Hand-over note, after the visit to the foundry group.

The group builds its own handling cells, first for its foundries and die shops, then for sister plants. It needs a heavy-duty six-axis industrial arm, standing on the floor, to move castings, dies and loaded pallets. Cranes do this today, with people close to the load. They plan 30 arms a year.

What they ask:
- Payload 2,400 kg with gripper. Its centre of mass may lie 500 mm in front of the tool face and 300 mm off the flange axis.
- Reach 3,760 mm from the slewing axis to the wrist centre. Full load at full reach lasts a few seconds a cycle.
- Slewing at least 150° each way, and a loaded quarter turn within 7 s.
- Repeatability ±0.5 mm.
- Columns stand round the cell. On the side away from the load, nothing may sweep past 2.7 m from the slewing axis.
- The foundations are 2.4 m square, centred on the slewing axis, with M36 bonded anchors. Everything that stands on the floor stays on them.
- The hall crane lifts 15 t, and the arm goes in as one piece.
- Grippers have a Ø210 centring bore, 24 M16 screws on a 344 mm circle and one Ø16 dowel on that circle, midway between two screws.
- Iron dust and water spray: IP65.
- 400 V three-phase. The control cabinet stands apart and isn't part of this job.
- ISO 10218-1 applies. A jammed arm must be freed with the cabinet dead.
- Plant fitters look after it with grease guns and hand tools.

It is a middle-priced machine for its class: cost counts, but a stopped line costs them more.

We build it in our own works, a foundry with a machine shop. Two limits: the foundry pours iron only in sections up to 60 mm, and we have no gear grinder.

# The design

**What 2.4 tonnes at 3.76 metres asks**

The payload weighs 23.5 kN. I put the shoulder 631 mm ahead of the slewing axis and 1,700 mm up, with a lower arm of 1,660 mm. The wrist centre lies 1,440 mm along and 400 mm above the elbow. With the lower arm 83° forward and the upper arm 23° down, reach is 631 + 1,660 sin 83° + 1,440 cos 23° + 400 sin 23° = 3,760.4 mm. With the shoulder 1 mm further back it would be 0.6 mm short.

In that pose the payload's centre is 2.61 m ahead of the elbow and puts 61 kN m on it. The wrist (about 1.3 t) adds 20 and the upper arm about 4, so the elbow carries some 85 kN m.

**Keeping the elbow's moment off the shoulder**

A drive at the elbow is the obvious layout. The shoulder then holds everything beyond the elbow, 5.1 t × 9.81 × 1.648 m = 82 kN m, plus about 10 for the lower arm, plus the elbow's own moment. With the payload's share alone that is 92 + 61 = 153 kN m, before the elbow drive's own weight of over half a tonne.

I drive the elbow from the shoulder instead, through a parallelogram of crank, rod and tail. The elbow's moment goes down the rod to the second shoulder drive, and the first keeps 92 kN m.

Crank and tail are 1,460 mm long. At full reach the rod stands 60° off square, so its lever is 0.73 m and it pulls 85 / 0.73 = 116 kN. A 1.0 m tail would make that 170 kN. A 1.8 m tail would sweep past 2.7 m when the arm folds back; this one sweeps about 2.4 m. The rod is an H-section, 160 × 74 mm with 22 mm web and flanges, at 116 kN / 5,800 mm² = 20 MPa. It runs 53 mm beside the eyes' middle, which can add 116 × 0.053 = 6.1 kN m, or 143 MPa of bending; its fatigue is still to be worked out.

**A weight, not a gas cylinder**

A gas balancer is lighter, but on a 0.4 m lever it would push about 90 kN, and its charge needs equipment that fitters with grease guns don't have. A cored block of about 2.0 t rides on the crank, 1.9 m behind the shoulder. It more than balances the empty arm. At full reach it takes 2.0 × 9.81 × 1.91 × cos 23° = 34 kN m off the elbow drive, which leaves about 50. With the crank level it adds only 2,000 × 1.28² = 3,300 kg m² to the slewing inertia.

**Two motors on each shoulder drive**

One 15 kW motor of 95 N m gives 95 × 855 × 0.78 = 63 kN m, too little for 92. Two pinions of 24 teeth on one 66-tooth gear, ahead of a 311:1 cycloidal reducer, give 126 kN m, and 14°/s at 1,996 rpm. At that speed the motors are down to 72 N m each, 96 kN m in all. At full load and reach, acceleration near top speed therefore comes from their short-time torque.

Each reducer joins its link by 24 M30 screws on a 390 mm circle. Friction holds 24 × 435 kN × 0.15 × 0.195 m = 305 kN m, against a peak of 252.

**Slewing on one large ring**

Weight and payload tilt the turret with about 200 kN m. The main bearings of a reducer this size would run on roughly 600 mm. A crossed roller ring runs on 922 mm, so it is the only slewing bearing, and the reducer is a component set without its own. Their seats are ground in pairs to keep the two concentric.

One 18 kW motor stands outside the pedestal and drives through spur gears, 588:1 in all. That leaves the centre free for a cable tube of 114 mm bore. I take a loaded inertia of 125,000 kg m². At top speed the motor gives 88 N m, or 39 kN m at the turret, and reaches 20°/s in 1.1 s. A quarter turn takes 4.5 + 1.1 = 5.6 s.

**Wrist motors behind the elbow**

Motors on the wrist would need cables through the roll and pitch axes, in spray. I put three behind the elbow under a hood and run shafts forward to three concentric members. No cable passes the wrist, and roll turns ±360°. The price is six mitre gears and a controller that must separate the coupled axes.

With both offsets of the payload's centre, roll and pitch hold 23.5 × 1.17 m = 27.5 kN m of payload and about 2 of wrist; each has 48 × 2.88 × 341 × 0.75 = 35. The flange needs 23.5 × 0.3 = 7 and has 11. These ratings hold to 1,500 motor rpm, about half of top speed; near top speed the worst loads need short-time torque.

**Iron where it is thin, steel where it isn't**

Thirty arms a year suit sand castings, with 1.2° draft and walls of about 20 mm in the cored links. Gear case and shoulder covers are ductile iron. Base, pedestal, turret, arms, crank, rod, weight, drum, wrist body and yoke have heavier sections and are cast steel: even the base is 72 mm thick under the connector box, and the foundry pours iron only to 60 mm.

Spur gears are 16MnCr5, hobbed to size before hardening. The reducers shrink their play: 0.3 mm on the shoulder gear's 99 mm radius, divided by 311, is 0.03 mm at the wrist centre. Slewing has three meshes, 1.5 mm in all on a 245 mm radius; divided by 120, that is 0.19 mm at full reach. The mitre gears are bought with ground teeth.

**Stopping it and freeing it**

A Ø48 pin on the turret meets a lug at about 173° and bends. A full-speed run brings ½ × 125,000 × 0.349² = 7.6 kJ; I estimate that the pin takes 9, but a motor still driving adds 0.7 to 1.7 kJ a degree, up to its peak torque, so the pin's size has to be worked out with that. The other main axes meet five polyurethane buffers and one thin pad.

Every motor has a spring brake. A capped socket on the connector box takes a hand unit, which comes with each arm. It has its own 24 V battery and a button for each axis, and frees one axis at a time. Arm and load must be slung first, as a freed axis can drop.

**Cables**

Four connectors sit on a box behind the pedestal. Their cables rise through the slewing axis and are clamped there, so they twist only below the clamp. A bent mast aims the wrist harness through the shoulder axis, where it flexes without changing length. It then runs inside the lower arm and loops to the tail.

**Building and greasing it**

Pedestal, reducer, ring and turret go together from below upward. Lower arm and crank are joined on the bench and lowered between the cheeks; the shoulder drives then slide in from outside. Weight, rod and upper arm follow, and the wrist is the last link, with its motors fitted after the gears have found mesh. Gear chambers, slewing ring, rod eyes and elbow pins have grease nipples, except the yoke's nose: a nipple there would hit the wrist body, so it has two plugs.

**Check against the brief**

- Payload: missed until the reducers are settled. The motors' torque holds it on every axis, but near top speed the wrist relies on short-time torque. Catalogue units of these sizes are rated well below these torques, so I need special units or the maker's consent to the short duty at full reach. That consent can serve only slewing: the shoulder and wrist axes can meet their full load moment well short of full reach, so before release their reducers must become special units rated for it, which may come out larger and heavier than the model allows for. Their sizes have to be worked out with the maker, and the seats and screws round them drawn to suit.
- Reach: met, 3,760.4 mm for 3,760.
- Slewing: met, ±165° for ±150°. Quarter turn: 5.6 s of 7 by calculation, to be tested.
- Repeatability: to be tested.
- Rear sweep: met, about 2.4 m of 2.7.
- Foundation: met for size. The connector box reaches furthest, 1.01 m behind the axis, of 1.2. The worst of the sixteen M36 anchors sees about 35 kN from the tilt at rest; their hold in the concrete must be worked out for emergency stops.
- Mass: met by estimate, at about 13.2 t of the crane's 15 with the reducers as modelled; to be added up again with the special ones. The lift in one piece, by four M30 rings in the foot, isn't shown until slings and ring loads are worked out.
- Gripper pattern and 400 V supply: met (Ø210 pilot, 24 M16 on 344 mm, Ø16 hole midway; 400 V motors).
- IP65: to be tested, once motors and plugs are specified to it.
- ISO 10218-1: stops, brakes and the release socket are there, and the hand unit comes with the arm; the assessment is still to come.
- Upkeep: met for greasing, but at the yoke's nose a plug must first be swapped for a nipple.
- Cost: not costed.

Weak spots: a full-speed run into either stop of the lower arm brings the striker's or the stop block's root to yield, so both roots must be thickened before release. The slewing stop pin is replaced after a hit, but once bent it can't come up through its 50 mm hole and needs another way out. The model doesn't have the special shoulder and wrist reducers yet.

design.py (build123d, millimetres) builds the pieces and their assembly, and ends with product, the parts list, where each made piece names the folder of its shop programs. Its other words: bodies: what moves as one, the first standing still; joins: how the copies of a body hold; joints: a tree, each at 0 in the pose drawn; loops: pins that close a linkage; couples: gears, screws, belts and cables; cables: drawn only; order: each copy with the way it comes from, and how far; show: about six seconds of the product at work; stands: false if it is held, hung or bolted down; mounted: what a wall, door or bench holds; yearly: how many are made in a year; spec: the ratings, loads, sizes and flows of such a product; drives: what moves each axis; tools: tool points with their payload. Part 1 of 5:

FILE: design.py
"""Six-axis heavy industrial arm with a parallelogram elbow drive: 2,400 kg at 3,760 mm."""

import math
from collections import defaultdict, namedtuple
from functools import cache

from build123d import *


# ---------------------------------------------------------------- axes
SHOULDER_X = 631  # A2 ahead of A1
SHOULDER_Z = 1700  # A2 above the floor
LOWER_ARM = 1660  # A2 to the elbow, and the rod between its pins
TAIL = 1460  # elbow to the rod, and the crank between its pins
ROLL_Z = 400  # A4 above the elbow
FOREARM = 1440  # elbow to the wrist centre, along A4
FLANGE_X = 630  # wrist centre to the tool face

# ---------------------------------------------------------------- shop standards
DRAFT = 1.2  # degrees, on all castings
WALL = 20  # of the cored links
LEAD = 1  # lead-in chamfer of bores, spigots and shafts
SLIP, MILLED_SLIP, WIDE_SLIP = 0.04, 0.16, 0.25  # clearance of a spigot, off the shaft: in a bored hole, in a milled one, and for each milled diameter over 150
GROUND_SLIP = 0.01  # the same, in the four seats that centre the A1 reducer on the slewing ring; they are ground in pairs, to suit the measured parts
PRESS, LIGHT_PRESS = 0.04, 0.02  # interference of a pressed pin or bearing ring, and of a small ball bearing's outer ring
BACKLASH = 0.05  # of the module, off each gear's teeth; with no gear grinder, they are hobbed to size before hardening
ROOT_FILLET = 0.5  # of the module, as the hob leaves it on a pinion

Thread = namedtuple("Thread", "d pitch head socket clear sink")
M3, M4, M6 = Thread(3, 0.5, 5.5, 2.5, 3.4, 6.5), Thread(4, 0.7, 7, 3, 4.5, 8), Thread(6, 1, 10, 5, 6.6, 11)
M8, M10, M12 = Thread(8, 1.25, 13, 6, 9, 15), Thread(10, 1.5, 16, 8, 11, 18), Thread(12, 1.75, 18, 10, 13.5, 20)
M16, M20 = Thread(16, 2, 24, 14, 17.5, 26), Thread(20, 2.5, 30, 17, 22, 33)
M24, M30 = Thread(24, 3, 36, 19, 26, 40), Thread(30, 3.5, 45, 22, 33, 48)
M10_FINE, PORT_THREAD_L = Thread(10, 1, 14, 5, 0, 0), 12  # grease nipples DIN 71412 and drain plugs DIN 908

Dowel = namedtuple("Dowel", "d length")
SMALL_DOWEL, DOWEL, LARGE_DOWEL = Dowel(10, 30), Dowel(16, 40), Dowel(25, 60)
ZERO_D, ZERO_DEPTH = 10, 12  # each axis has a reamed hole in both its links; a gauge enters the pair at zero, to master the encoder
Screws = namedtuple("Screws", "thread length grip spots")  # grip: from under the head to the tapped face
Cut = namedtuple("Cut", "kind way at spots d depth thread outer", defaults=[None, None])  # goes into the face that looks along way
WAYS = {"+X": (1, 0, 0), "-X": (-1, 0, 0), "+Y": (0, 1, 0), "-Y": (0, -1, 0), "+Z": (0, 0, 1), "-Z": (0, 0, -1)}
CENTRE = ((0, 0),)
MIN, MAX = (Align.CENTER, Align.CENTER, Align.MIN), (Align.CENTER, Align.CENTER, Align.MAX)


def polar(radius, angle, about=(0, 0)):
    return about[0] + radius * math.cos(math.radians(angle)), about[1] + radius * math.sin(math.radians(angle))


def ring(circle, count, start=0.5, about=(0, 0)):
    """Evenly spaced spots on a bolt circle; start is the first one's place, in pitches."""
    return tuple(polar(circle / 2, 360 * (k + start) / count, about) for k in range(count))


def grid(us, vs):
    return tuple((u, v) for u in us for v in vs)


def shifted(spots, by):
    return tuple((u + by[0], v + by[1]) for u, v in spots)


def turned_by(spots, angle):
    return tuple(polar(math.hypot(u, v), math.degrees(math.atan2(v, u)) + angle) for u, v in spots)


def face(way, at, spot=(0, 0)):
    """The plane that looks along way at that coordinate; spot gives the other two, in the order x, y, z."""
    if isinstance(way, Plane):
        return Plane(way.from_local_coords((*spot, at)), x_dir=way.x_dir, z_dir=way.z_dir)
    origin = list(spot)
    origin.insert("XYZ".index(way[1]), at)
    return Plane(tuple(origin), x_dir=(0, 1, 0) if way[1] == "X" else (1, 0, 0), z_dir=WAYS[way])


def side(y):
    """A sketch plane across y, with x to the right and z up."""
    return Plane.XZ.offset(-y)


def flank(bearing, reach, y, along=0, about=(0, 0), parting=0):
    """A place on a drafted flank of a side view: the bearing of its normal, its distance from about at the parting, and how far anticlockwise along it."""
    lean = math.radians(math.copysign(DRAFT, y - parting))
    (x, z), (out_x, out_z) = polar(along, bearing + 90, polar(reach + SLIP - (y - parting) * math.tan(lean), bearing, about)), polar(math.cos(lean), bearing)
    return Plane((x, y, z), z_dir=(out_x, math.sin(lean), out_z))


def tapped(way, at, screws, through=None, spots=None):
    depth = through or screws.length - screws.grip + 2 * screws.thread.pitch
    return Cut("tap through" if through else "tap", way, at, spots or screws.spots, screws.thread.d, depth, screws.thread)


def drilled(way, at, screws, depth, spots=None):
    return Cut("drill", way, at, spots or screws.spots, screws.thread.clear, depth)


def led_in(way, at, spots, d, depth):
    """Drilled, with a lead-in."""
    return Cut("countersink", way, at, spots, d, depth, outer=d + 2 * LEAD)


def sunk(way, at, screws, depth):
    return Cut("sink", way, at, screws.spots, screws.thread.sink, depth)


def seat(way, at, d, depth, spots=CENTRE):
    return Cut("seat", way, at, spots, d, depth)


def spigot(way, at, d, depth, outer):
    return Cut("spigot", way, at, CENTRE, d, depth, outer=outer)


def reamed(way, at, d, depth, spots):
    return Cut("ream", way, at, spots, d, depth)


def port(way, at, spot, depth):
    """A tapped hole for a grease nipple or a drain plug; in a deep one, only the mouth is tapped."""
    return Cut("port" if depth > 3 * PORT_THREAD_L else "tap through", way, at, (spot,), M10_FINE.d, depth, M10_FINE)


def lifting(way, at, thread, spots=CENTRE, through=None):
    """For swivel lifting rings."""
    return Cut("tap through" if through else "tap", way, at, spots, thread.d, through or 1.5 * thread.d, thread)


def zero_hole(way, at=0, spot=(0, 0), depth=ZERO_DEPTH):
    return reamed(way, at, ZERO_D, depth, (spot,))


# ---------------------------------------------------------------- sketches
def belt(*circles, grow=0):
    """The outline that wraps circles (x, y, r) anticlockwise; a negative r is a hollow arc."""
    circles = [(Vector(x, y), r + grow) for x, y, r in circles]
    normals = []
    for (a, ra), (b, rb) in zip(circles, circles[1:] + circles[:1]):
        normals.append(math.atan2((b - a).Y, (b - a).X) - math.acos((ra - rb) / (b - a).length))
    edges = []
    for k, (centre, r) in enumerate(circles):
        sweep = (normals[k] - normals[k - 1]) % math.tau if r > 0 else -((normals[k - 1] - normals[k]) % math.tau)
        arc = [centre + Vector(*polar(r, math.degrees(normals[k - 1] + sweep * f))) for f in (0, 0.5, 1)]
        ahead, r_ahead = circles[(k + 1) % len(circles)]
        edges += [Edge.make_three_point_arc(*arc), Edge.make_line(arc[2], ahead + Vector(*polar(r_ahead, math.degrees(normals[k]))))]
    return Face(Wire(edges))


def outline(*corners):
    """A polygon through (x, y) or (x, y, corner radius), facing +z; a negative radius is a bevel in that round's place"""
    if sum(a[0] * b[1] - a[1] * b[0] for a, b in zip(corners, corners[1:] + corners[:1])) < 0:
        corners = corners[::-1]
    points, edges, ends = [Vector(*c[:2]) for c in corners], [], []
    for k, corner in enumerate(corners):
        p, r = points[k], corner[2] if len(corner) > 2 else 0
        back, ahead = (points[k - 1] - p).normalized(), (points[(k + 1) % len(points)] - p).normalized()
        half = math.radians(back.get_angle(ahead)) / 2
        ends.append((p + back * abs(r) / math.tan(half), p + ahead * abs(r) / math.tan(half)))
        if r < 0:
            edges.append(Edge.make_line(*ends[k]))
        elif r:
            edges.append(Edge.make_three_point_arc(ends[k][0], p + (back + ahead).normalized() * (r / math.sin(half) - r), ends[k][1]))
    edges += [Edge.make_line(a[1], b[0]) for a, b in zip(ends, ends[1:] + ends[:1])]
    shape = Face(Wire(edges))
    return shape if shape.normal_at().Z > 0 else -shape


def both_sides(half):
    """An outline that is symmetric about the x axis."""
    return (*half, *((u, -v, *r) for u, v, *r in half[::-1]))


def disc(radius, at=(0, 0)):
    return Pos(*at) * Face(Wire.make_circle(radius))


def panel(u0, u1, v0, v1, r=0):
    return outline((u0, v0, r), (u1, v0, r), (u1, v1, r), (u0, v1, r))


# ---------------------------------------------------------------- features
def lathed(*profile, way="+Z", spot=(0, 0), mode=Mode.ADD):
    """Revolves the profile of (radius, coordinate along the axis[, corner radius]) about an axis through spot."""
    axis = face("+" + way[1], 0, spot)
    revolve(axis * (Plane.XZ * outline(*profile)), Axis(axis.origin, axis.z_dir), mode=mode)


def across(sketch, y0, y1, taper=0, mode=Mode.ADD):
    """Extrudes a side view from y0 to y1."""
    add(drawn(sketch, y0, y1, taper), mode=mode)


def drawn(sketch, y0, y1, taper=DRAFT):
    """A side view that narrows from y0 to y1, for draft."""
    with BuildPart() as prism:
        extrude(side(y0 if y1 < y0 else -y0) * sketch, abs(y1 - y0), taper=taper)
    return prism.part if y1 < y0 else prism.part.mirror(Plane.XZ)


def rounded(sketch, y0, y1, edge):
    """The same, with the rim of its narrow end rounded."""
    end, long = Plane((0, y1, 0), z_dir=(0, y1 - y0, 0)), abs(y1 - y0)
    with BuildPart() as prism:
        extrude(side(y1) * Face(sketch.outer_wire().offset_2d(-long * math.tan(math.radians(DRAFT)))), long, dir=-end.z_dir)
        draft(prism.faces().filter_by(Axis.Y, reverse=True), end, DRAFT)
        fillet(rim(prism, y1), edge)
    return prism.part


def parted(sketch, near, far, edge=0, parting=0):
    """A side view drawn both ways from the parting, with its two rims rounded."""
    with BuildPart() as prism:
        add([rounded(sketch, parting, y, edge) if edge else drawn(sketch, parting, y) for y in (near, far)])
    return prism.part


def rim(builder, at, axis=Axis.Y):
    """The outer edges of the flat faces at that coordinate."""
    flats = builder.faces().filter_by(axis).filter_by_position(axis, at - 0.01, at + 0.01)
    return ShapeList(edge for flat in flats for edge in flat.outer_wire().edges())


def machine(*cuts):
    """Cuts holes and seats. A blind thread has its tap drill three pitches deeper; a seat or reamed hole has a lead-in; a grease way ends in the drill's point."""
    tools = []
    for cut in cuts:
        r, depth = cut.d / 2, cut.depth
        if cut.kind in ("tap", "port"):
            core, (tap, drill) = (cut.d - cut.thread.pitch) / 2, (depth, depth + 3 * cut.thread.pitch) if cut.kind == "tap" else (PORT_THREAD_L, depth)
            profile = [(r, 0), (r, -tap), (core, -tap), (core, -drill), (0, -drill)]
        elif cut.kind in ("seat", "ream"):
            lead = LEAD if cut.kind == "seat" else LEAD / 2
            profile = [(r + lead, 0), (r, -lead), (r, -depth), (0, -depth)]
        elif cut.kind == "countersink":
            profile = [(cut.outer / 2, 0), (r, r - cut.outer / 2), (r, -depth), (0, -depth)]
        elif cut.kind == "spigot":
            profile = [(r - LEAD, 0), (r, -LEAD), (r, -depth), (cut.outer / 2, -depth), (cut.outer / 2, 0)]
        else:
            profile = [(r, 0), (r, -depth), (0, -depth - 0.6 * r * (cut.kind == "way"))]
        tool = Solid.revolve(Plane.XZ * outline(*[(0, 0)] * (cut.kind != "spigot"), *profile), 360, Axis.Z)
        tools += [face(cut.way, cut.at, spot) * tool for spot in cut.spots]
    if tools:
        add(tools, mode=Mode.SUBTRACT)


# ---------------------------------------------------------------- base and pedestal
FOOT_R, FOOT_FLAT, FOOT_T, FOOT_RIM = 900, 870, 45, 66
BASE_R, BASE_SHELF, BASE_LIP_R, BASE_TOP = 720, 205, 656, 268
BASE_BORE_R, SHELF_T = 530, 32
SHELF_LAND_R, SHELF_LAND_T = 600, 36  # the machined land under the shelf, and the shelf's thickness there
BASE_RIB_ANGLES = (45, 90, 135, 225, 270, 315)
BASE_PAD_Y, BASE_PAD_TOP = 210, 145
PAD_POCKET = (BASE_R + 8, FOOT_FLAT - 32, 30 - BASE_PAD_Y, BASE_PAD_Y - 30, 20)  # the front pad is cored from below
ANCHOR_D, ANCHOR_SPOT_D = 39, 72  # for M36 anchors
ANCHORS = tuple(polar(805, turn + way * angle) for turn in (0, 180) for way in (1, -1) for angle in (27, 38, 60, 76))
BASE_LIFTS = tuple(polar(805, turn + way * 52) for turn in (0, 180) for way in (1, -1))  # the whole robot hangs on these
PEDESTAL_R, BAND_R, BAND_Z = 626, 640, 650
COLLAR_R, COLLAR_Z, COLLAR_TOP = 735, 800, 880
COLLAR_RIBS, COLLAR_RIB_R, COLLAR_RIB_T = 16, 716, 34
PEDESTAL_SPIGOT_D, PEDESTAL_FLANGE_T = 1220, 35
WELL_R, WELL_Z, DECK_Z, DECK_T = 672, 845, 820, 34  # the well under the turret and the deck in it
STRETCH_SLEEVE_D, STRETCH_SLEEVE_L = 44, 44  # under each head: it spreads the load, and lets the screw stretch 0.35 mm
PEDESTAL_SCREWS = Screws(M20, 110, SHELF_LAND_T + STRETCH_SLEEVE_L, ring(1130, 24))
PEDESTAL_DOWEL = ((565, 0),)
HARNESS_HOLE_D, HARNESS_HOLES = 50, grid((-225, -75, 75, 225), (370,))
HAND_HOLE_AT, HAND_HOLE_R, HAND_HOLE_Z, HAND_HOLE_PAD = 101.25, 645, 470, 110  # between two ribs on the far side, for the A1 drain plug and the harness
STOP_R, STOP_HALF, STOP_TOP = (552, 634), 50, 874  # a lug on the pedestal; the turret's stop pin meets it at 173 degrees, bends, and is renewed
STOP_PIN_AT, STOP_PIN_HOLE, STOP_PIN_TIP, A1_ZERO = (590, 0), 50, 850, (-575, 0)

# ---------------------------------------------------------------- turret
SKIRT_R, SKIRT_Z, SKIRT_TOP = 665, 868, 1090
TURRET_SEAT, TURRET_FLOOR, TURRET_PAD, TURRET_PAD_R = 910, 956, 960, 372
TURRET_UNDER, TURRET_WEB, TURRET_BOSS_Z, TURRET_BOSS_R = 908, 938, 904, 472
CHEEK_IN, CHEEK_OUT, CHEEK_R = 530, 670, 462
CHEEK = ((SHOULDER_X, SHOULDER_Z, CHEEK_R), (95, 1590, 100), (65, 1050, 70), (300, 1055, 85))
CHEEK_POCKET = ((68, 1110, 40), (430, 1110, 25), (570, 1205, 25), (580, 1330, 25), (200, 1620, 25), (48, 1600, 40))
FAR_CHEEK_POCKET = ((58, 1340, 50), (320, 1340, 30), (170, 1612, 25), (48, 1600, 40))  # the overhung crank twists the far cheek, so its foot is solid
SILL_STEP, SILL_TOP, SILL_R = 1010, 1110, 660  # a sill carries each cheek's foot onto the slewing ring's screws, which pass through its step
SILL = ((380, 950), (380, 958), (392, 966), (400, SILL_STEP, -6), (490, SILL_STEP, -20), (540, SILL_TOP), (SILL_R, SILL_TOP), (SILL_R, 950))  # r and z
SILL_PLAN = ((-400, 670), (-400, 200), (238, 200), (520, 436), (450, 540), (330, 670))
SILL_RAMP_AT, SILL_RAMP = -56, ((286, 940), (286, 957), (318, 962, 40), (430, 1120), (900, 1120), (900, 940))  # its rear end runs out along the A1 gear case: bearing, and section
APRON = ((0, 996), (660, 996), (686, 1008, 8), (700, 1048, 120), (1085, 1345, 150), (1120, 1420), (0, 1420))  # r and z: a bowl that overhangs the skirt and runs out into the cheeks
APRON_FRONT, APRON_Y = ((250, 990), (660, 990), (704, 1100, 150), (1030, 1425), (250, 1425)), 640  # its flat front
APRON_PANEL = ((560, 1112), (712, 1112), (1000, 1372), (820, 1372))  # a raised panel on that front, which runs out downward: side view
APRON_PANEL_EDGE = ((1400, 515), (1290, 515, 200), (1150, 385, 120), (1120, 200), (1100, 200))  # z and y
ARCH_R, ARCH_TOP = 300, 1072  # in front, the apron's lower edge rises in an arch
LIP_X, LIP_Z, LIP_R = 952, 1345, 70  # the apron's top edge, and the round in which that rises to each cheek
TROUGH, TROUGH_FRONT = ((0, 1000), (595, 1000), (1064, 1362, 124), (1100, 1440), (0, 1440)), ((200, 990), (550, 990), (1020, 1450), (200, 1450))  # the apron's inside
NICHE, NICHE_R, NICHE_WALL = (-450, 36, 898, 975), 565, 16  # the recess in the skirt, under the A1 gear case: its side view, and the radius of its back
BROW_TOP, BROW_END = 1022, 340  # over the recess the near sill is a low band; it ends this far out along the ramp's bearing
BROW_PLAN = ((-8, -700), (-8, -640, 25), (-400, -315), (-700, -700))
MOTOR_CABLE_HOLE = (85, 1545)
SKIRT_BEVEL, SKIRT_BEVEL_Y = ((-700, 898), (-580, 957), (-700, 957)), (-280, 300)  # lets the counterweight follow the A3 buffer down
CHEEK_HOLES, CHEEK_HOLE_Y = (95, -58.5), 645  # bearings of two small tapped holes in each cheek's rim
CHEEK_LIFT_AT, CHEEK_LIFT_Y, FLOOR_LIFT = 115, 570, (-520, 120)
A2_ZERO_Z, A3_ZERO = 420, (-490, 40)  # about A2

# ---------------------------------------------------------------- lower arm, about A2
ARM_Y, ARM_HALF, ARM_EDGE = 380, 186, 16
FORK_Y, FORK_FLOOR, EAR_Y, EAR_R = 235, 1452, 392, 206
RECESS_Z, RECESS_X = 1225, 135
LEG_IN, LEG_R, LEG_TOP = -235, 400, 368
FAR_LEG_IN, FAR_LEG_OUT, FAR_LEG_R = 435, 502, 342
OUTPUT_Y, OUTPUT_BOSS_R, OUTPUT_WALL = 505, 250, 52  # where the shoulder reducers' carriers bear
SHANK = ((0, 0, FAR_LEG_R), (ARM_HALF + 40, 625, -40), (0, LOWER_ARM, ARM_HALF), (-ARM_HALF - 40, 625, -40))
LEG = ((0, 0, LEG_R), (ARM_HALF + 380, 620, -380), (0, LOWER_ARM, ARM_HALF), (-ARM_HALF - 380, 620, -380))
SHANK_FRONT = ((LEG_IN, -500), (FAR_LEG_OUT, -500), (FAR_LEG_OUT, 400, 400), (ARM_Y, 980, 1500), (ARM_Y, 2000), (LEG_IN, 2000))
STRIKER_Z, STRIKER_Y = 540, -552
STRIKER_RIB_H, STRIKER_RIB_PITCH = 100, 72  # two ribs inside the near wall carry the striker's moment to the front and rear walls
STRIKER_RIB = both_sides(((-5, 24), (0, 24), (0, 12, 8), (STRIKER_RIB_H, 9, 6)))  # height over that wall, and half thickness
LUG_AT, LUG_R, LUG_HALF, LUG_BACK, LUG_Y = 281, 384, 55, 110, -502  # the second striker, behind the near cheek
LUG_RIB_END, LUG_RIB_T, LUG_RIB_Y = 356, 32, -435  # a rib along the leg's rim backs it
LEG_WALL = 24  # front and rear, on the side that takes the A2 torque

# ---------------------------------------------------------------- crank, counterweight and rod, about A2
CRANK_IN, CRANK_ARM_OUT, CRANK_HUB_OUT, CRANK_HUB_R = 260, 380, 428, 340
CRANK_ROOT_R = 272  # the hub is a smooth dish, flush with the far leg's rim, that narrows to this where the arm leaves it
CRANK_FACE = ((-420, CRANK_IN), (-130, CRANK_IN, 300), (90, 392, 300), (420, 424))  # x and y: its inner face sweeps from the arm out to that rim
CRANK = ((0, 0, CRANK_ROOT_R), (-520, 590, -400), (-1262, 50, 40), (-1262, -124, 40), (-620, -600, -400))
WEIGHT_REAR, WEIGHT_KNEE, WEIGHT_FRONT, WEIGHT_Y, WEIGHT_NOSE_Y = -2470, -2080, -1740, 500, 350
WEIGHT_LOW, WEIGHT_HIGH = -328, 222
WEIGHT_NOTCH = (-2300, -2262, -110, 85)
WEIGHT_LIFT_X, WEIGHT_LIFT_Y = -1908, 260  # over its centre of mass
CRANK_COLLAR_R = 248
JAWS = ((-1800, -318, 10), (-1738, -318, 20), (-1606, -130, 50), (-1345, -130, 60), (-1295, -168, 40), (-1020, -168, 30), (-1020, 62, 30), (-1590, 240, 40), (-1800, 232, 20))
JAWS_RELIEF, JAWS_RELIEF_Y = ((-1410, -200), (-1325, 0, 40), (-960, -172), (-960, -200)), 180  # with A3 up, the jaws arch over collar and skirt, and this over the A1 gear case
PRONG_NEAR, SLOT_NEAR, SLOT_FAR, PRONG_FAR = -225, -170, 18, 73
EYE_NEAR, EYE_FAR, EYE_R = -166, 14, 100
ROD_FAR, ROD_HALF, ROD_WEB = -92, 80, 22
ROD_PARTING = (EYE_NEAR + ROD_FAR) / 2
ROD_SWING = 63  # each way from square, which the slots leave room for
ROD_PORT_AT, ROD_PORT_ALONG, ROD_PORT_Y = 7.6, 30, -56  # on the rear flank of each eye, where a nipple clears the slot

# ---------------------------------------------------------------- upper arm, about the elbow
BEAM_Y, WING_IN, HUB_R, TUBE_R = 225, 203, 180, 200
BEAM = ((-TAIL, 0, 122), (-800, -770, -800), (-430, -245, -300), (0, 0, HUB_R), (570, 350, 30), (570, 452, 30),
        (-265, 422, 60), (-410, 485, -60), (-680, 322, 120), (-975, 300, -60))
TAIL_TAPER = (-1330, -880)  # the far side draws in to the rod's fork
MOTOR_WALL_X, MOTOR_WALL_T, CHANNEL_X = -300, 30, -930
MOTOR_LAND, MOTOR_RELIEF = 84, 4  # half a wrist motor's milled land, and how far the raw wall lies below it under the flange
BELL_X, BULKHEAD_X, BELL_END, DRUM_END, DRUM_R = 585, 620, 760, 900, 352
PORT_X, PORT_R, PORT_TOP, PORT_D = -125, 110, 605, 140
PADS = ((0, 350, 160, 62), (200, 345, 150, 62), (-880, 125, 130, 44))  # x, z, height and width of the ovals on each side
JUNCTION_X, JUNCTION_Y, JUNCTION_Z = -1020, -24, 180
ROOF_X = (-1300, -780)  # behind the near wing the tail's roof is sunk to JUNCTION_Z, so that a straight spindle reaches the motors' seats
JUNCTION_HOLE, JUNCTION_HOLE_D, BELLY_Z = (-1008, -2), 70, 14
HOOD_LAND_Y = 52
CHIN_LUG, CHIN_LUG_Y = ((40, -160), (76, -179, 8), (140, -140, 8), (118, -72), (60, -100)), 36  # under the hub, at the foot of the recess
BELL_STEP_X, BULKHEAD_T = 676, 40

# ---------------------------------------------------------------- end stops of A2, A3 and the angle between them, just past the controller's limits
BUFFER_D, BUFFER_H, BUFFER_BOSS = 100, 50, 110
Stop = namedtuple("Stop", "contact bearing angle ys about high", defaults=[(0, 0), BUFFER_H])
"""contact, bearing: the face that strikes, in its link's side view; angle: how far that link has turned by then; about: its axis, on the link that carries the buffers; high: their height."""
BUFFER_STUD = Screws(M12, 35, 0, CENTRE)
STOP_PAD, STOP_PAD_H = 120, 25  # square, thin and bonded to its plate: it stops the loaded arm within a degree
STOP_PAD_SCREWS = Screws(M10, 20, 5, grid((-35, 35), (0,)))
A2_REAR_STOP = Stop((-56, STRIKER_Z), 180, -61, (-492,), (SHOULDER_X, SHOULDER_Z))
A2_FRONT_STOP = Stop(polar(LUG_HALF, LUG_AT - 90, polar(LUG_R - STOP_PAD / 2, LUG_AT)), LUG_AT - 90, 101, (-448,), (SHOULDER_X, SHOULDER_Z), STOP_PAD_H)
A3_STOP = Stop((-1222, -166), 267, -25.2, (330,), (SHOULDER_X, SHOULDER_Z))
CRANK_STOP, TAIL_STOP = Stop((-540, 182), 97.5, 55.5, (320,)), Stop((-291, 16), 242, -60.5, (-140, 140), (0, LOWER_ARM))
ARM_STOPS = (CRANK_STOP, TAIL_STOP)
STOP_BLOCK_Y, STOP_BLOCK_Z = A2_FRONT_STOP.ys[0] + STOP_PAD / 2, LUG_HALF + STOP_PAD_H  # cast on the near cheek, it carries the pad and the rear buffer of A2
STOP_BLOCK = ((-570, -190, 30), (-396, -190, 12), (-396, STOP_BLOCK_Z, 10), (-260, STOP_BLOCK_Z, 3), (-250, 270, 120), (-100, 350, 20), (-100, 440, 20), (-285, 375, 200))  # about A2
STOP_BLOCK_STEP = (215, A2_REAR_STOP.ys[0] + BUFFER_D / 2)  # x and y: behind the pad it steps back, so that cutter and driver reach the slewing ring's screws

# ---------------------------------------------------------------- wrist, about its centre
ROLL_FACE, NECK_X, ROLL_FLANGE_R = -425, -388, 274
NECK = ((NECK_X - 4, 234, 245), (-340, 200, 218), (-280, 177, 196), (-200, 168, 185), (-80, 164, 180))  # x, half width and half height of its oval sections
NECK_WALL = 26
BARREL_R, BARREL_NEAR, BARREL_FAR = 262, -225, 176
BARREL_STEP, BARREL_FAR_R = 24, 194  # beyond this y the barrel draws in
TRUNNION_R, NECK_FLOOR = 78, -352  # as cast
TRUNNION_D, TRUNNION_L = 146, 45
PITCH_FACE, CHEEK_FACE, TONGUE_SEAT = -310, -370, -235
BRIDGE_IN, TONGUE_R = 270, 405
TONGUE = ((0, 0, BARREL_R + 2), (250, -630, -400), (312, -184, 44), (0, 0, TONGUE_R), (312, 184, 44), (250, 630, -400))
DOME = ((0, TONGUE_SEAT), (420, TONGUE_SEAT), (420, -244), (310, -316, 150), (250, CHEEK_FACE, 45), (0, CHEEK_FACE))  # r and y: the cheek's face slopes down into the tongue
HORN_X, HORN_T = 180, 45  # where tongue and yoke end toward the barrel
SIDE_SHAFT_X, NOSE_R, NOSE_BACK, NOSE_X = 345, 205, 452, 490
ROUND = 0.552  # how far toward the corner the tangents of a quarter circle reach
HORN = ((170, -340, 242, 1), (260, -335, 239, 1), (335, -310, 236, 1), (395, -260, 217, 0.8), (435, -216, 203, 0.63), (NOSE_BACK + 8, 7 - NOSE_R, NOSE_R - 7, ROUND))
"""The yoke's sections, from the tongue into the nose: x, y of the near side, half height."""
CROTCH = ((255, 40), (300, 115, 70), (NOSE_BACK + 70, 238))  # x and z: between its cheeks the yoke is scooped out to this, for the neck at both ends of A5
GEAR_CASE_IN, GEAR_FLOOR, GEAR_CASE_OUT = 180, 222, 282
GEAR_CASE, GEAR_CASE_EDGE = ((0, 0, 222), (SIDE_SHAFT_X, 0, 132)), 22
FLANGE_D, FLANGE_T, PILOT_D, PILOT_H = 480, 45, 210, 8

# ---------------------------------------------------------------- A1 gear case, x toward its motor
SWING_MOTOR_ANGLE, SWING_MOTOR_R = -135, 815
CASE_H, CASE_FLOOR, LID_T, SUMP_R, SUMP_H = 110, 20, 25, 90, 36
IDLERS_X = (375, 635)
CASE_RIM_T = 25
CASE_RIM = ((0, 0, 296), (SWING_MOTOR_R, 0, 134))
LEDGE, LEDGE_Z = ((140, 254), (696, 204, 20), (696, 60)), (22, 58)  # half its plan, and its two faces: along each flank a ledge and the lid stand out, and the motor's cables lie in the near slot between them
CASE = ((0, 0, 290), (IDLERS_X[1], 0, 166), (SWING_MOTOR_R, 0, SUMP_R), (IDLERS_X[1], 0, 166))

# ---------------------------------------------------------------- shoulder cover
COVER_FLANGE_R, COVER_FLANGE_T, COVER_R, COVER_H, COVER_TOP_T = 422, 30, 345, 150, 25

# ---------------------------------------------------------------- connector box and motor hood
BOX_REAR, BOX_FRONT, BOX_Y, BOX_Z, BOX_TOP, BOX_T = -1000, -740, 330, 72, 480, 4
BOX_LAND_Y = 230
BOX_SCREWS = Screws(M10, 20, BOX_T, grid((-830, -775), (-150, 150)))
WINDOW, BOX_COVER, GASKET_T, GASKET_SQUEEZE = (150, 280), (180, 310), 2, 0.3  # half the height and half the width, in the rear wall
BOX_COVER_SCREWS = Screws(M4, 10, BOX_T + GASKET_T - GASKET_SQUEEZE, (*grid((-166, 166), (-296, -148, 0, 148, 296)), *grid((-55, 55), (-296, 296))))
INLETS_X = (-835, -860, -860, -835)  # on an arc about A1, inside the counterweight's sweep
INLETS, INLET_CUTOUT = tuple((x, y) for x, (y, _) in zip(INLETS_X, HARNESS_HOLES)), (112, 36)  # rectangular heavy-duty connectors, size 24B
INLET_SCREWS = Screws(M4, 10, 5, grid((-65, 65), (-16, 16)))
BOARD_SIZE, BOARD_T, BOARD_AT, STANDOFF_H = (160, 90), 1.6, (-130, 210), 12
BOARD_SCREWS = Screws(M3, 6, BOARD_T, grid((-74, 0, 74), (-39, 39)))
BATTERY_AT, BATTERY_SCREWS = (130, 210), Screws(M4, 8, 3, ((-52, 0), (52, 0)))
EARTH_AT, EARTH_SCREWS, EARTH_WAYS = (0, 120), Screws(M4, 16, 12, ((-44, 0), (44, 0))), (-27, -9, 9, 27)
BOX_GLAND, BOX_GLAND_THREAD_L, LOCKNUT_T = Thread(63, 1.5, 68, 75, 63.2, 0), 15, 10  # head and socket: across the flats of gland and locknut
HARNESS_GLAND, HARNESS_GLAND_THREAD_L, HARNESS_LOCKNUT_T = Thread(50, 1.5, 55, 60, 50.4, 0), 15, 7
RELEASE_SOCKET, RELEASE_THREAD_L, RELEASE_AT = Thread(25, 1.5, 30, 32, 25.2, 0), 15, (-880, 150)  # takes the hand unit that frees the brakes
BEND_K = 0.38  # the inside radius of every bend is one thickness
HOOD_T, HOOD_R, HOOD_LOW, HOOD_TOP = 6, 201, 415, PORT_TOP + 8
HOOD_FRONT, HOOD_KNEE, HOOD_REAR = MOTOR_WALL_X - 2, -620, -800
HOOD_LEDGE, HOOD_LEDGE_Y = (-590, -510, HOOD_LOW - 25, HOOD_LOW - 0.5), 191  # cast on each wing, for the hood to rest on
HOOD_TAB = (MOTOR_WALL_X - 40, MOTOR_WALL_X + 56)
HOOD_SCREWS = Screws(M8, 20, HOOD_TOP - PORT_TOP, grid((MOTOR_WALL_X + 30,), (-30, 30)))
EYE_BOLT_X, EYE_BOSS_R, EYE_BOLT_L, EYE_COLLAR, EYE_RING = -540, 22, 13, (20, 6), (36, 20)  # DIN 580 M8, to lift the hood
COWL = ((-86, -60), (-86, 128, 50), (0, 212, 130), (160, 246), (160, -60))  # side view, about the junction box, which it shields with its glands
COWL_FRONT, COWL_HALF, COWL_EDGE, COWL_T = 105, 86, 40, 4
COWL_SCREWS = Screws(M6, 16, 6, grid((-25, 85), (-99, 99)))
PORT_COVER_R, PORT_COVER_T = 106, 6
PORT_SCREWS = Screws(M8, 20, PORT_COVER_T, ring(180, 6))
JUNCTION_SCREWS = Screws(M6, 16, 6, grid((-52, 52), (-62, 62)))

# ---------------------------------------------------------------- keys DIN 6885 A and circlips DIN 471
Key = namedtuple("Key", "width height length shaft_depth hub_depth inset count", defaults=[1])
KEY_8, KEY_10, KEY_12, KEY_18 = Key(8, 7, 25, 4, 3.3, 4), Key(10, 8, 50, 5, 3.3, 5), Key(12, 8, 36, 5, 3.3, 4), Key(18, 11, 56, 7, 4.4, 5)
TWIN_KEYS = KEY_10._replace(length=32, inset=2, count=2)  # two shallow keys, opposite each other, for narrow gears on hollow shafts
Spline = namedtuple("Spline", "count minor major width")  # straight-sided, centred on the minor diameter after ISO 14
SPLINE_100, SPLINE_180 = Spline(10, 92, 100, 14), Spline(10, 170, 180, 22)
Clip = namedtuple("Clip", "d t groove slot band stand")  # stand: from the shaft's end to the hub that it holds
CLIP_30, CLIP_35, CLIP_60 = Clip(30, 1.5, 28.6, 1.6, 3.5, 4), Clip(35, 1.5, 33, 1.6, 3.9, 0), Clip(60, 2, 57, 2.15, 5.8, 5)
CLIP_100, CLIP_180 = Clip(100, 3, 96.5, 3.15, 9, 9), Clip(180, 4, 175, 4.15, 13.5, 18)

# ---------------------------------------------------------------- bearings and seals: bore, outside, width
Ring = namedtuple("Ring", "bore outside width number", defaults=[None])
B6206, B6207, B6012, B61906 = Ring(30, 62, 16, 6206), Ring(35, 72, 17, 6207), Ring(60, 95, 18, 6012), Ring(30, 47, 9, 61906)
B61907, B61813, B61932, B61892 = Ring(35, 55, 10, 61907), Ring(65, 85, 10, 61813), Ring(160, 220, 28, 61932), Ring(460, 580, 56, 61892)
B30220, B30214 = Ring(100, 180, 37, 30220), Ring(70, 125, 26.25, 30214)
ELBOW_SEAL, ROD_SEAL, SHAFT_SEAL = Ring(110, 180, 12), Ring(80, 125, 10), Ring(40, 62, 7)
SHIM_T, SHIELD_T = 1, 2
TUBE_SEAL, TRUNNION_SEAL = Ring(130, 160, 12), Ring(180, 200, 8)
SLEWING, SLEWING_RACE_D, SLEWING_STEP = Ring(780, 1060, TURRET_SEAT - DECK_Z), 922, 10
SLEWING_OUTER_SCREWS = Screws(M20, 90, 58, ring(1000, 24))
DECK_SINK = 22
SLEWING_INNER_R, FLOOR_GRIP = 420, TURRET_PAD - DECK_SINK - TURRET_SEAT


def inner_screws(length, grip, angles):
    """Those of the inner race's 36 screws that stand at these angles, on both sides."""
    return Screws(M20, length, grip, tuple(polar(SLEWING_INNER_R, way * angle) for way in (1, -1) for angle in angles))


SLEWING_INNER_SCREWS = ((TURRET_PAD, inner_screws(60, FLOOR_GRIP, (*range(5, 40, 10), *range(105, 180, 10)))), (SILL_STEP, inner_screws(60, FLOOR_GRIP, (95,))),
                        (SILL_STEP, inner_screws(110, SILL_STEP - DECK_SINK - TURRET_SEAT, range(45, 90, 10))))  # with the height at which their counterbores begin
SLEWING_PORTS, SLEWING_WAY_D = (160, 340), 6  # grease goes through the turret and the inner race to the rollers
CORD, CORD_GROOVE = 4, (5.4, 3.1)  # O-rings

# ---------------------------------------------------------------- servo motors, shaft toward -z
Motor = namedtuple("Motor", "kw torque kg frame body brake encoder cap pilot screws shaft shaft_l shoulder key")
RATED_RPM, TOP_RPM = 1500, {220: 2000, 180: 3000}  # by frame; the power stays the same between them
MOTOR_FLANGE_T, MOTOR_PILOT_H = 20, 4
MAIN_MOTOR = Motor(15, 95, 78, 220, 250, 60, 72, 164, 200, Screws(M12, 40, MOTOR_FLANGE_T, ring(235, 4)), 42, 81, 37, KEY_12)
MAIN_MOTOR_SEAT = MAIN_MOTOR.pilot + 0.15  # milled, for a pilot that comes as h7
SWING_MOTOR = MAIN_MOTOR._replace(kw=18, torque=110, kg=94, body=320)
WRIST_MOTOR = Motor(7.5, 48, 46, 180, 240, 55, 50, 124, 114.3, Screws(M12, 45, MOTOR_FLANGE_T, ring(200, 4)), 35, 79, 15, KEY_10)
FLANGE_MOTOR = WRIST_MOTOR._replace(kw=5.5, torque=35, kg=39, body=200)
WASHER = Ring(17, 50, 3)  # ISO 7093, on the shaft's end
PINION_SCREW = Screws(M16, 35, WASHER.width + 1, CENTRE)
Plug = namedtuple("Plug", "thread pitch body length cable")
POWER_PLUG, ENCODER_PLUG, SOCKET_L = Plug(40, 1.5, 48, 62, 18), Plug(17, 1, 23, 42, 8), 12
SHOULDER_MOTORS = grid((-135, 135), (0,))


# ---------------------------------------------------------------- turned pieces, from z = 0 upward but for the pins' heads
Teeth = namedtuple("Teeth", "module count width")
Round = namedtuple("Round", "outside inside grooves keyseats keyway teeth cuts spline leads", defaults=[(), (), (), None, None, (), None, True])
"""outside, inside: (diameter, length) in turn; grooves: (circlip, z of its far flank); keyseats: (key, z of its start); spline: on the first step outside, or through a gear;
leads: false where the edges are only deburred."""


def length_of(piece):
    return sum(length for _, length in piece.outside)


def pitch_radius(teeth):
    return teeth.module * teeth.count / 2


def gear(module, count, width, bore, key, nose=()):
    outside = ((module * (count + 2), width), *([nose] if nose else []))
    blank = Round(outside, ((bore, sum(length for _, length in outside)),), teeth=Teeth(module, count, width))
    return blank._replace(spline=key) if isinstance(key, Spline) else blank._replace(keyway=key)


def idler(module, count):
    seats = (B6206.outside - LIGHT_PRESS, B6206.width)
    return Round(((module * (count + 2), IDLER_W),), (seats, (54, IDLER_W - 2 * B6206.width), seats), teeth=Teeth(module, count, IDLER_W))


def hub_seat(clip, hub):
    """A shaft's end that takes a hub of that length."""
    return clip.d - SLIP, clip.stand + hub


def shaft(outside, clip, key, far=None, inside=(), grooves=()):
    """A shaft with a circlip and a key or spline at z = 0, and with those of far at its other end."""
    if isinstance(key, Spline):
        return Round(outside, inside, ((clip, clip.stand),), spline=key)
    total = sum(length for _, length in outside)
    grooves, keyseats = ((clip, clip.stand), *grooves), ((key, clip.stand + key.inset),)
    if far:
        far_clip, far_key = far
        grooves += ((far_clip, total - far_clip.stand + far_clip.slot),) if far_clip else ()
        keyseats += ((far_key, total - (far_clip.stand if far_clip else 0) - far_key.inset - far_key.length),)
    return Round(outside, inside, grooves, keyseats)


def cartridge(d, length, bearing, flange_d, screws):
    """A sleeve with a bearing seat at each end and a flange at z = 0, which is ground to suit at assembly to set its mitre gear's backlash."""
    seats = (bearing.outside - LIGHT_PRESS, bearing.width)
    return Round(((flange_d, screws.grip), (d - MILLED_SLIP, length - screws.grip)), (seats, (bearing.outside - 8, length - 2 * bearing.width), seats),
                 cuts=(drilled("-Z", 0, screws, screws.grip),))


IDLER_W, IDLER_COLLAR, IDLER_SPIGOT = 36, 15, (25, 25)
IDLER_PIN = Round(((B6206.bore, CLIP_30.stand + IDLER_W), (39, IDLER_COLLAR), (IDLER_SPIGOT[0] + PRESS, IDLER_SPIGOT[1])), grooves=((CLIP_30, CLIP_30.stand),))
SWING_PINION, SWING_IDLER = gear(5, 20, 45, MAIN_MOTOR.shaft, KEY_12), idler(5, 52)
SWING_GEAR_W, SWING_WEB, PULLER_HOLES = 36, (240, 14, 440), ring(340, 6)  # the web's recess: hub, depth, rim
SWING_GEAR = gear(5, 98, SWING_GEAR_W, SPLINE_180.minor, SPLINE_180)._replace(
    cuts=(spigot("+Z", SWING_GEAR_W, *SWING_WEB), Cut("drill", "+Z", SWING_GEAR_W - SWING_WEB[1], PULLER_HOLES, M10.clear, SWING_GEAR_W - SWING_WEB[1])))
SHOULDER_PINION, SHOULDER_GEAR = gear(3, 24, 45, MAIN_MOTOR.shaft, KEY_12), gear(3, 66, 40, CLIP_60.d, KEY_18, (92, 26))
WRIST_PINION, FLANGE_PINION = gear(3, 25, 40, CLIP_30.d, KEY_8), gear(3, 20, 40, CLIP_30.d, KEY_8)
ROLL_GEAR, PITCH_GEAR = gear(3, 72, 36, SPLINE_100.minor, SPLINE_100), gear(3, 72, 36, CLIP_60.d, TWIN_KEYS)
FLANGE_GEAR, SIDE_GEAR, SIDE_IDLER = gear(3, 30, 36, CLIP_30.d, KEY_8, (41, 8)), gear(3, 45, 30, CLIP_30.d, KEY_8, (46, 10)), idler(3, 70)

Mitre = namedtuple("Mitre", "teeth bore key dish back hub nose")  # dish and back: from the cones' apex
SMALL_MITRE, LARGE_MITRE = Mitre(Teeth(4, 25, 18), 30, KEY_8, 45, 80, 66, 41), Mitre(Teeth(5, 32, 26), 60, TWIN_KEYS, 85, 127, 104, 76)

IDLER_BOSS_Z, IDLER_BOSS_R = 42, 44  # in the A1 gear case
IDLER_JOURNAL, SWING_SPIGOT = (25, 13), (40, 40)  # an A1 idler's pin stands in the lid, and is pressed through the case's boss: diameter and depth of each
IDLER_NOSE = CASE_H + IDLER_JOURNAL[1] - IDLER_BOSS_Z - IDLER_COLLAR - IDLER_W - CLIP_30.stand
SWING_IDLER_PIN = Round(((IDLER_JOURNAL[0] - SLIP / 2, IDLER_NOSE), IDLER_PIN.outside[0], (39, 3), (60, IDLER_COLLAR - 3), (SWING_SPIGOT[0] + PRESS, SWING_SPIGOT[1])),
                        grooves=((CLIP_30, IDLER_NOSE + CLIP_30.stand),))
TUBE_SCREWS = Screws(M8, 25, 10, ring(158, 4))
TUBE_LAND = 60  # hardened and ground, for the lip seal
CABLE_TUBE = Round(((182, TUBE_SCREWS.grip), (TUBE_SEAL.bore, TUBE_LAND), (TUBE_SEAL.bore - 4, 370)), ((114, 440),), cuts=(drilled("-Z", 0, TUBE_SCREWS, TUBE_SCREWS.grip),))
CASE_SCREWS = Screws(M12, 35, CASE_FLOOR - 3, ring(330, 8))
CASE_DOWELS = ring(430, 2, 0.8)
LID_SCREWS = Screws(M8, 40, LID_T, (*(polar(277, angle) for angle in (100, 140, 180, 220, 260)),
                                    *((x, way * (282 - 0.2 * x)) for x in (110, 290, 470, 650, 735) for way in (-1, 1)),
                                    *(polar(121, angle, (SWING_MOTOR_R, 0)) for angle in (-45, 45))))
LID_DOWELS = ((560, 174), polar(281, 200))
STRETCH_SLEEVE = Round(((STRETCH_SLEEVE_D, STRETCH_SLEEVE_L),), ((M20.d + 1, STRETCH_SLEEVE_L),), leads=False)
STOP_PIN_SCREWS = Screws(M8, 25, 10, ring(72, 2))
STOP_PIN = Round(((92, STOP_PIN_SCREWS.grip), (STOP_PIN_HOLE - 2, TURRET_FLOOR - STOP_PIN_TIP)), cuts=(drilled("-Z", 0, STOP_PIN_SCREWS, STOP_PIN_SCREWS.grip),))

ELBOW_PIN_HEAD, ELBOW_SEAT_DEPTH = (150, 14), 53
ELBOW_PIN_SCREWS = Screws(M8, 30, ELBOW_PIN_HEAD[1] + SHIM_T, ring(128, 6))  # the shim under each head is chosen at assembly, to preload the bearings
ELBOW_SHOULDER, ELBOW_JOURNAL, ELBOW_WAY = BEAM_Y - ELBOW_SEAT_DEPTH + B30220.width, 35, (18, 190)  # grease goes through the pin, to behind the bearing
ELBOW_PIN_L, ELBOW_PIN_FLOOR = EAR_Y - ELBOW_SHOULDER + ELBOW_JOURNAL, EAR_Y - ELBOW_PIN_SCREWS.grip

ELBOW_PIN = Round(((ELBOW_PIN_HEAD[0] - 1, ELBOW_PIN_HEAD[1]), (ELBOW_SEAL.bore - SLIP, EAR_Y - ELBOW_PIN_HEAD[1] - ELBOW_SHOULDER), (B30220.bore + PRESS, ELBOW_JOURNAL)),
                  cuts=(drilled("-Z", 0, ELBOW_PIN_SCREWS, ELBOW_PIN_HEAD[1]), Cut("way", "+Z", ELBOW_PIN_L, CENTRE, *ELBOW_WAY), port("-Z", 0, CENTRE[0], ELBOW_PIN_L - ELBOW_WAY[1])))
SHIELD_D = B30220.outside - 0.6
ROD_SEAT_DEPTH, ROD_PIN_HEAD, ROD_CAP_FLANGE, ROD_PIN_END = 40, (220, 21), (140, 16), 34
ROD_PIN_GAP = 1  # the head stands off the fork, so that the screw clamps the cones and not the prongs
ROD_PIN_NECK = PRONG_NEAR - ROD_PIN_GAP
ROD_BACKS = (EYE_NEAR + ROD_SEAT_DEPTH - B30214.width, EYE_FAR - ROD_SEAT_DEPTH + B30214.width)  # what pin and cap bear on
CONE_SET_BACK = 0.08  # of a taper roller bearing's width: from its cup's back to its cone's face
ROD_SPACER_Y = EYE_NEAR + ROD_SEAT_DEPTH - CONE_SET_BACK * B30214.width
ROD_SPACER_L = EYE_FAR + EYE_NEAR - 2 * ROD_SPACER_Y  # the cap's screw clamps both cones on it; it is ground to suit at assembly, to set their preload
ROD_SPACER = Round(((86, 40), (107, ROD_SPACER_L - 80), (86, 40)), ((B30214.bore + WIDE_SLIP, ROD_SPACER_L),))  # its collar centres it in the eye until the pin comes
ROD_CAP_FACE = PRONG_FAR + ROD_CAP_FLANGE[1]
ROD_PIN_SCREW = Screws(M20, 90, ROD_CAP_FACE - ROD_PIN_END, CENTRE)
ROD_CAP_SCREWS = Screws(M8, 30, ROD_CAP_FLANGE[1], ring(114, 4))
ROD_PIN = Round((ROD_PIN_HEAD, (ROD_SEAL.bore - SLIP, ROD_BACKS[0] - ROD_PIN_NECK), (B30214.bore, ROD_PIN_END - ROD_BACKS[0])),
                cuts=(tapped("+Z", ROD_PIN_HEAD[1] + ROD_PIN_END - ROD_PIN_NECK, ROD_PIN_SCREW),))
ROD_CAP = Round((ROD_CAP_FLANGE, (ROD_SEAL.bore - SLIP, PRONG_FAR - ROD_BACKS[1])),
                ((M20.clear, ROD_PIN_SCREW.grip - 1), (B30214.bore + SLIP, ROD_PIN_END + 1 - ROD_BACKS[1])), cuts=(drilled("-Z", 0, ROD_CAP_SCREWS, ROD_CAP_SCREWS.grip),))

# the wrist drives in the upper arm: (y, z) of each shaft, and x of its pinion's rear face
WRIST_SHAFT_Y = 95
WRIST_SHAFT_DROP = math.sqrt((pitch_radius(WRIST_PINION.teeth) + pitch_radius(ROLL_GEAR.teeth)) ** 2 - WRIST_SHAFT_Y ** 2)
SHAFT_SPOTS = {"A4": (-WRIST_SHAFT_Y, ROLL_Z - WRIST_SHAFT_DROP), "A5": (WRIST_SHAFT_Y, ROLL_Z - WRIST_SHAFT_DROP),
               "A6": (0, ROLL_Z + pitch_radius(FLANGE_PINION.teeth) + pitch_radius(FLANGE_GEAR.teeth))}
PINION_X = {"A4": 734, "A5": 684, "A6": 634}
SHAFT_REAR_X, COUPLING_SEAT, SEAL_LAND, SHAFT_D = -210, 60, 22, 42
SET_SCREW_L = 12
SLEEVE_SCREWS, SLEEVE_SPIGOT = Screws(M6, 20, 8, ring(96, 3, 0.75)), 4
BEARING_X = BULKHEAD_X - SLEEVE_SPIGOT  # the front of each 6207
COUPLING_GAP = 3  # it sits against the drive shaft's shoulder, and ends this far short of the motor's
COUPLING_L = COUPLING_SEAT + SHAFT_REAR_X - MOTOR_WALL_X - WRIST_MOTOR.shoulder - COUPLING_GAP
COUPLING = Round(((60, COUPLING_L),), ((WRIST_MOTOR.shaft, COUPLING_L),), keyway=KEY_10, cuts=(Cut("tap through", "-X", -30, ((0, 30),), M8.d, 13, M8),))


def drive_shaft(axis):
    overhang = PINION_X[axis] - BEARING_X
    body = BEARING_X - B6207.width - SEAL_LAND - SHAFT_REAR_X - COUPLING_SEAT
    end = hub_seat(CLIP_30, WRIST_PINION.teeth.width)
    return shaft((end, (B6207.bore, overhang + B6207.width), (SHAFT_SEAL.bore, SEAL_LAND), (SHAFT_D, body), (WRIST_MOTOR.shaft - SLIP, COUPLING_SEAT)),
                 CLIP_30, KEY_8, (None, KEY_10), grooves=((CLIP_35, end[1] + overhang),))


def shaft_sleeve(axis):
    """Its spigot clamps the 6207 in the bulkhead. For A4 and A5 a nose carries a second bearing, close behind the pinion."""
    cap, holes = ((B6207.outside - SLIP, SLEEVE_SPIGOT), (112, SLEEVE_SCREWS.grip)), (drilled("-Z", SLEEVE_SPIGOT, SLEEVE_SCREWS, SLEEVE_SCREWS.grip),)
    back, long = SLEEVE_SPIGOT + SLEEVE_SCREWS.grip, PINION_X[axis] - 3 - BEARING_X
    if axis == "A6":
        return Round(cap, ((62, back),), cuts=holes)
    return Round((*cap, (66, long - back)), ((62, 6), (50, long - 6 - B61907.width), (B61907.outside - LIGHT_PRESS, B61907.width)), cuts=holes)


# the concentric shafts, from the wrist centre backward
ROLL_INPUT_END, PITCH_TUBE_END = FOREARM - 727, FOREARM - 680
PITCH_CARTRIDGE_D, PITCH_CARTRIDGE_BACK = 120, 407
PITCH_CARTRIDGE_SCREWS, SIDE_CARTRIDGE_SCREWS = Screws(M6, 20, 8, ring(140, 4)), Screws(M6, 20, 8, ring(132, 4))
PITCH_CARTRIDGE = cartridge(PITCH_CARTRIDGE_D, PITCH_CARTRIDGE_BACK - LARGE_MITRE.back, B6012, 158, PITCH_CARTRIDGE_SCREWS)
SIDE_CARTRIDGE_D, SIDE_CARTRIDGE_BACK = 110, GEAR_FLOOR + SIDE_CARTRIDGE_SCREWS.grip
SIDE_CARTRIDGE = cartridge(SIDE_CARTRIDGE_D, SIDE_CARTRIDGE_BACK - SMALL_MITRE.back, B6206, 172, SIDE_CARTRIDGE_SCREWS)  # the first one's flange also holds the 61932 on its trunnion
# No grinder reaches the trunnion past the roll flange, so a ground sleeve, set in retaining compound, carries bearing and seal
TRUNNION_SLEEVE = Round(((TRUNNION_SEAL.bore, TRUNNION_L - B61932.width), (B61932.bore, B61932.width - 0.5)), ((TRUNNION_D, TRUNNION_L - 0.5),))
SMALL_MITRE_SEAT, LARGE_MITRE_SEAT = hub_seat(CLIP_30, SMALL_MITRE.back - SMALL_MITRE.dish), hub_seat(CLIP_60, LARGE_MITRE.back - LARGE_MITRE.dish)
PITCH_GEAR_SEAT = hub_seat(CLIP_60, length_of(PITCH_GEAR))
PITCH_TUBE_L = PITCH_TUBE_END - SMALL_MITRE.back
PITCH_TUBE = shaft((LARGE_MITRE_SEAT, (B6012.bore, length_of(PITCH_CARTRIDGE)), (70, ROLL_INPUT_END - B61813.width - PITCH_CARTRIDGE_BACK),
                    (B61813.bore, PITCH_TUBE_END - PITCH_GEAR_SEAT[1] - ROLL_INPUT_END + B61813.width), PITCH_GEAR_SEAT), CLIP_60, TWIN_KEYS, (CLIP_60, TWIN_KEYS),
                   inside=((B61906.outside - LIGHT_PRESS, B61906.width), (36, PITCH_TUBE_L - 2 * B61906.width), (B61906.outside - LIGHT_PRESS, B61906.width)))
FLANGE_SHAFT = shaft((SMALL_MITRE_SEAT, (B61906.bore, PITCH_TUBE_L), hub_seat(CLIP_30, length_of(FLANGE_GEAR))), CLIP_30, KEY_8, (CLIP_30, KEY_8))
SIDE_SHAFT = shaft((SMALL_MITRE_SEAT, (B6206.bore, length_of(SIDE_CARTRIDGE)), hub_seat(CLIP_30, length_of(SIDE_GEAR))), CLIP_30, KEY_8, (CLIP_30, KEY_8))

# ---------------------------------------------------------------- RV reducers, output face at z = 0 and the rest below but for their flanges
Reducer = namedtuple("Reducer", "ratio kg carrier length front flange rear pilot case_screws case_sink carrier_screws through rings input input_end bearings dowels drains guard",
                     defaults=[True, (), (), None])
"""kg: case, carrier, input; front: diameter and set-back of the case; flange: diameter, depth of its two faces; rear: the spigot's diameter and length; pilot: the carrier's boss;
rings: the O-rings' diameters on carrier and flange; input: the input shaft, from its gear's end, which lies at z = input_end;
bearings: false for a component set, whose carrier the slewing ring alone carries; dowels: in the carrier's face; drains: in the case's rear face; guard: screws in its flange's front face."""


GUARD_T, GUARD_GAP, GUARD_HEAD = 6, 0.5, 13.44  # a ring in two halves keeps dirt out of the A4 reducer's screw seats; head: ISO 10642
GUARD_SCREWS = Screws(M6, 16, GUARD_T, ring(600, 6))


def input_shaft(clip, key, hub, body_d, body_l, inside=()):
    return shaft((hub_seat(clip, hub), (body_d, body_l - 60), (body_d + 14, 20), (body_d, 40)), clip, key, inside=inside)


SWING_REDUCER = Reducer(121, (150, 215, 41), 560, 220, (640, 8), (750, 40, TURRET_SEAT - DECK_Z), (640, 130), (260, 8), Screws(M16, 80, 50, ring(700, 24)), 0,
                        (Screws(M20, 60, FLOOR_GRIP, ring(480, 20)),), False, (340, 660),
                        input_shaft(CLIP_180, SPLINE_180, 36, 196, 324, ((TUBE_SEAL.outside - PRESS, TUBE_SEAL.width), (140, 366))), 158, bearings=False, drains=(polar(300, HAND_HOLE_AT),))
SHOULDER_REDUCER = Reducer(311, (270, 240, 8.6), 520, 222, (700, 30), (870, CHEEK_OUT - OUTPUT_Y, 210), (640, 12), (280, 10), Screws(M20, 110, 75, ring(780, 36)), 0,
                           (Screws(M30, 220, 175, ring(390, 24)),), True, (436, 728),
                           input_shaft(CLIP_60, KEY_18, length_of(SHOULDER_GEAR), 72, 214), -326, dowels=ring(320, 4, 0))
ROLL_REDUCER = Reducer(341, (100, 190, 11.9), 490, 225, (560, 8), (640, 25, FOREARM + ROLL_FACE - DRUM_END), (520, 60), (300, 8), Screws(M16, 240, 212, ring(600, 24)), 18,
                       (Screws(M16, 220, 192, ring(430, 20)),), True, (460, 550),
                       input_shaft(CLIP_100, SPLINE_100, 36, 112, 240, ((B61813.outside - LIGHT_PRESS, B61813.width), (74, 275))), -ROLL_FACE - ROLL_INPUT_END, guard=GUARD_SCREWS)
PITCH_REDUCER = Reducer(341, (38, 130, 6.6), 420, 175, (452, 6), (520, 35, BARREL_NEAR - PITCH_FACE), (440, 90), (200, 8), Screws(M12, 55, 37, ring(484, 36)), 13,
                        (Screws(M16, 70, 46, ring(364, 26)), Screws(M16, 70, 46, ring(274, 20))), False, (228, 455),
                        input_shaft(CLIP_60, TWIN_KEYS, 42, 76, 150), PITCH_FACE + LARGE_MITRE.dish - CLIP_60.stand)
FLANGE_REDUCER = Reducer(281, (30, 65, 1.8), 326, 150, (354, 5), (416, 22, FLANGE_X - FLANGE_T - NOSE_X), (340, 55), (160, 6), Screws(M12, 80, 60, ring(378, 24)), 13,
                         (Screws(M12, 50, 33, ring(290, 24)), Screws(M12, 50, 33, ring(244, 20))), False, (196, 352),
                         input_shaft(CLIP_30, KEY_8, 35, 42, 130), SIDE_SHAFT_X + SMALL_MITRE.dish - CLIP_30.stand - FLANGE_X + FLANGE_T)
COVER_SEAT = OUTPUT_Y + SHOULDER_REDUCER.flange[2]

# ---------------------------------------------------------------- the other screwed joints
WEIGHT_COLUMNS, WEIGHT_ROWS = range(-1266, -1057, 52), range(-131, 32, 54)
WEIGHT_DOWELS = grid(WEIGHT_COLUMNS[::4], WEIGHT_ROWS[1:3])
WEIGHT_SCREWS = Screws(M20, 130, 98, tuple(spot for spot in grid(WEIGHT_COLUMNS, WEIGHT_ROWS) if spot not in WEIGHT_DOWELS))
DRUM_SCREWS = Screws(M12, 150, 127, ring(600, 4, 0))  # hold the drum until the A4 reducer's screws do
TONGUE_ROWS = ((-312, Screws(M16, 70, 46, tuple(polar(335, 6.25 * k) for k in range(-6, 7)))),
               (-284, Screws(M16, 45, 21, tuple(polar(378, 5 * (k + 0.5)) for k in range(-7, 7)))))  # with the y at which their counterbores begin
TONGUE_DOWELS = (polar(305, -42), polar(305, 42))
WRIST_COVER_T = 12
WRIST_COVER_SCREWS = Screws(M8, 25, WRIST_COVER_T, (*(polar(204, angle) for angle in (75, 117, 159, 201, 243, 285)), *(polar(159, angle, (SIDE_SHAFT_X / 2, 0)) for angle in (-75, 75)),
                                                    *(polar(114, angle, (SIDE_SHAFT_X, 0)) for angle in (-75, 0, 75))))
TOOL_HOLES, TOOL_THREAD_DEPTH, TOOL_DOWEL = ring(344, 24, 0), 28, (polar(172, 97.5),)

# ---------------------------------------------------------------- the wrist harness: a mast on the turret aims it through A2, and glands hold it where it enters and leaves the lower arm
MAST_T, MAST_HALF, MAST_L, MAST_LEAN, MAST_AIM = 6, 75, 388, 62, 70  # lean and aim: of its web and of its gland, from the level; the lower arm is in line at mid-range
MAST_HEEL_X, MAST_KNEE_X, MAST_HEAD = 304, 370, 112
MAST_SCREWS = Screws(M10, 20, MAST_T, grid((330,), (-54, -18, 18, 54)))
BRIDGE_HOLE_X, BRIDGE_HOLE_D, BACK_HOLE_Y, BACK_HOLE_Z = 20, 200, -140, 900
GLAND_PLATE_R, GLAND_PLATE_SCREWS = 130, Screws(M8, 20, PORT_COVER_T, ring(232, 6))
GLAND_H = 50
BUSH_L, BUSH_SQUEEZE = 30, 2.5
GROMMET_L, GROMMET_SQUEEZE = 44, 0.5
BUNDLE_D, TUBE_SPOT = 38, 35  # the cables of one connector, and their place in the cable tube
HARNESS_D, BRAKE_CABLE_D, EARTH_WIRE_D = 32, 6, 6.5
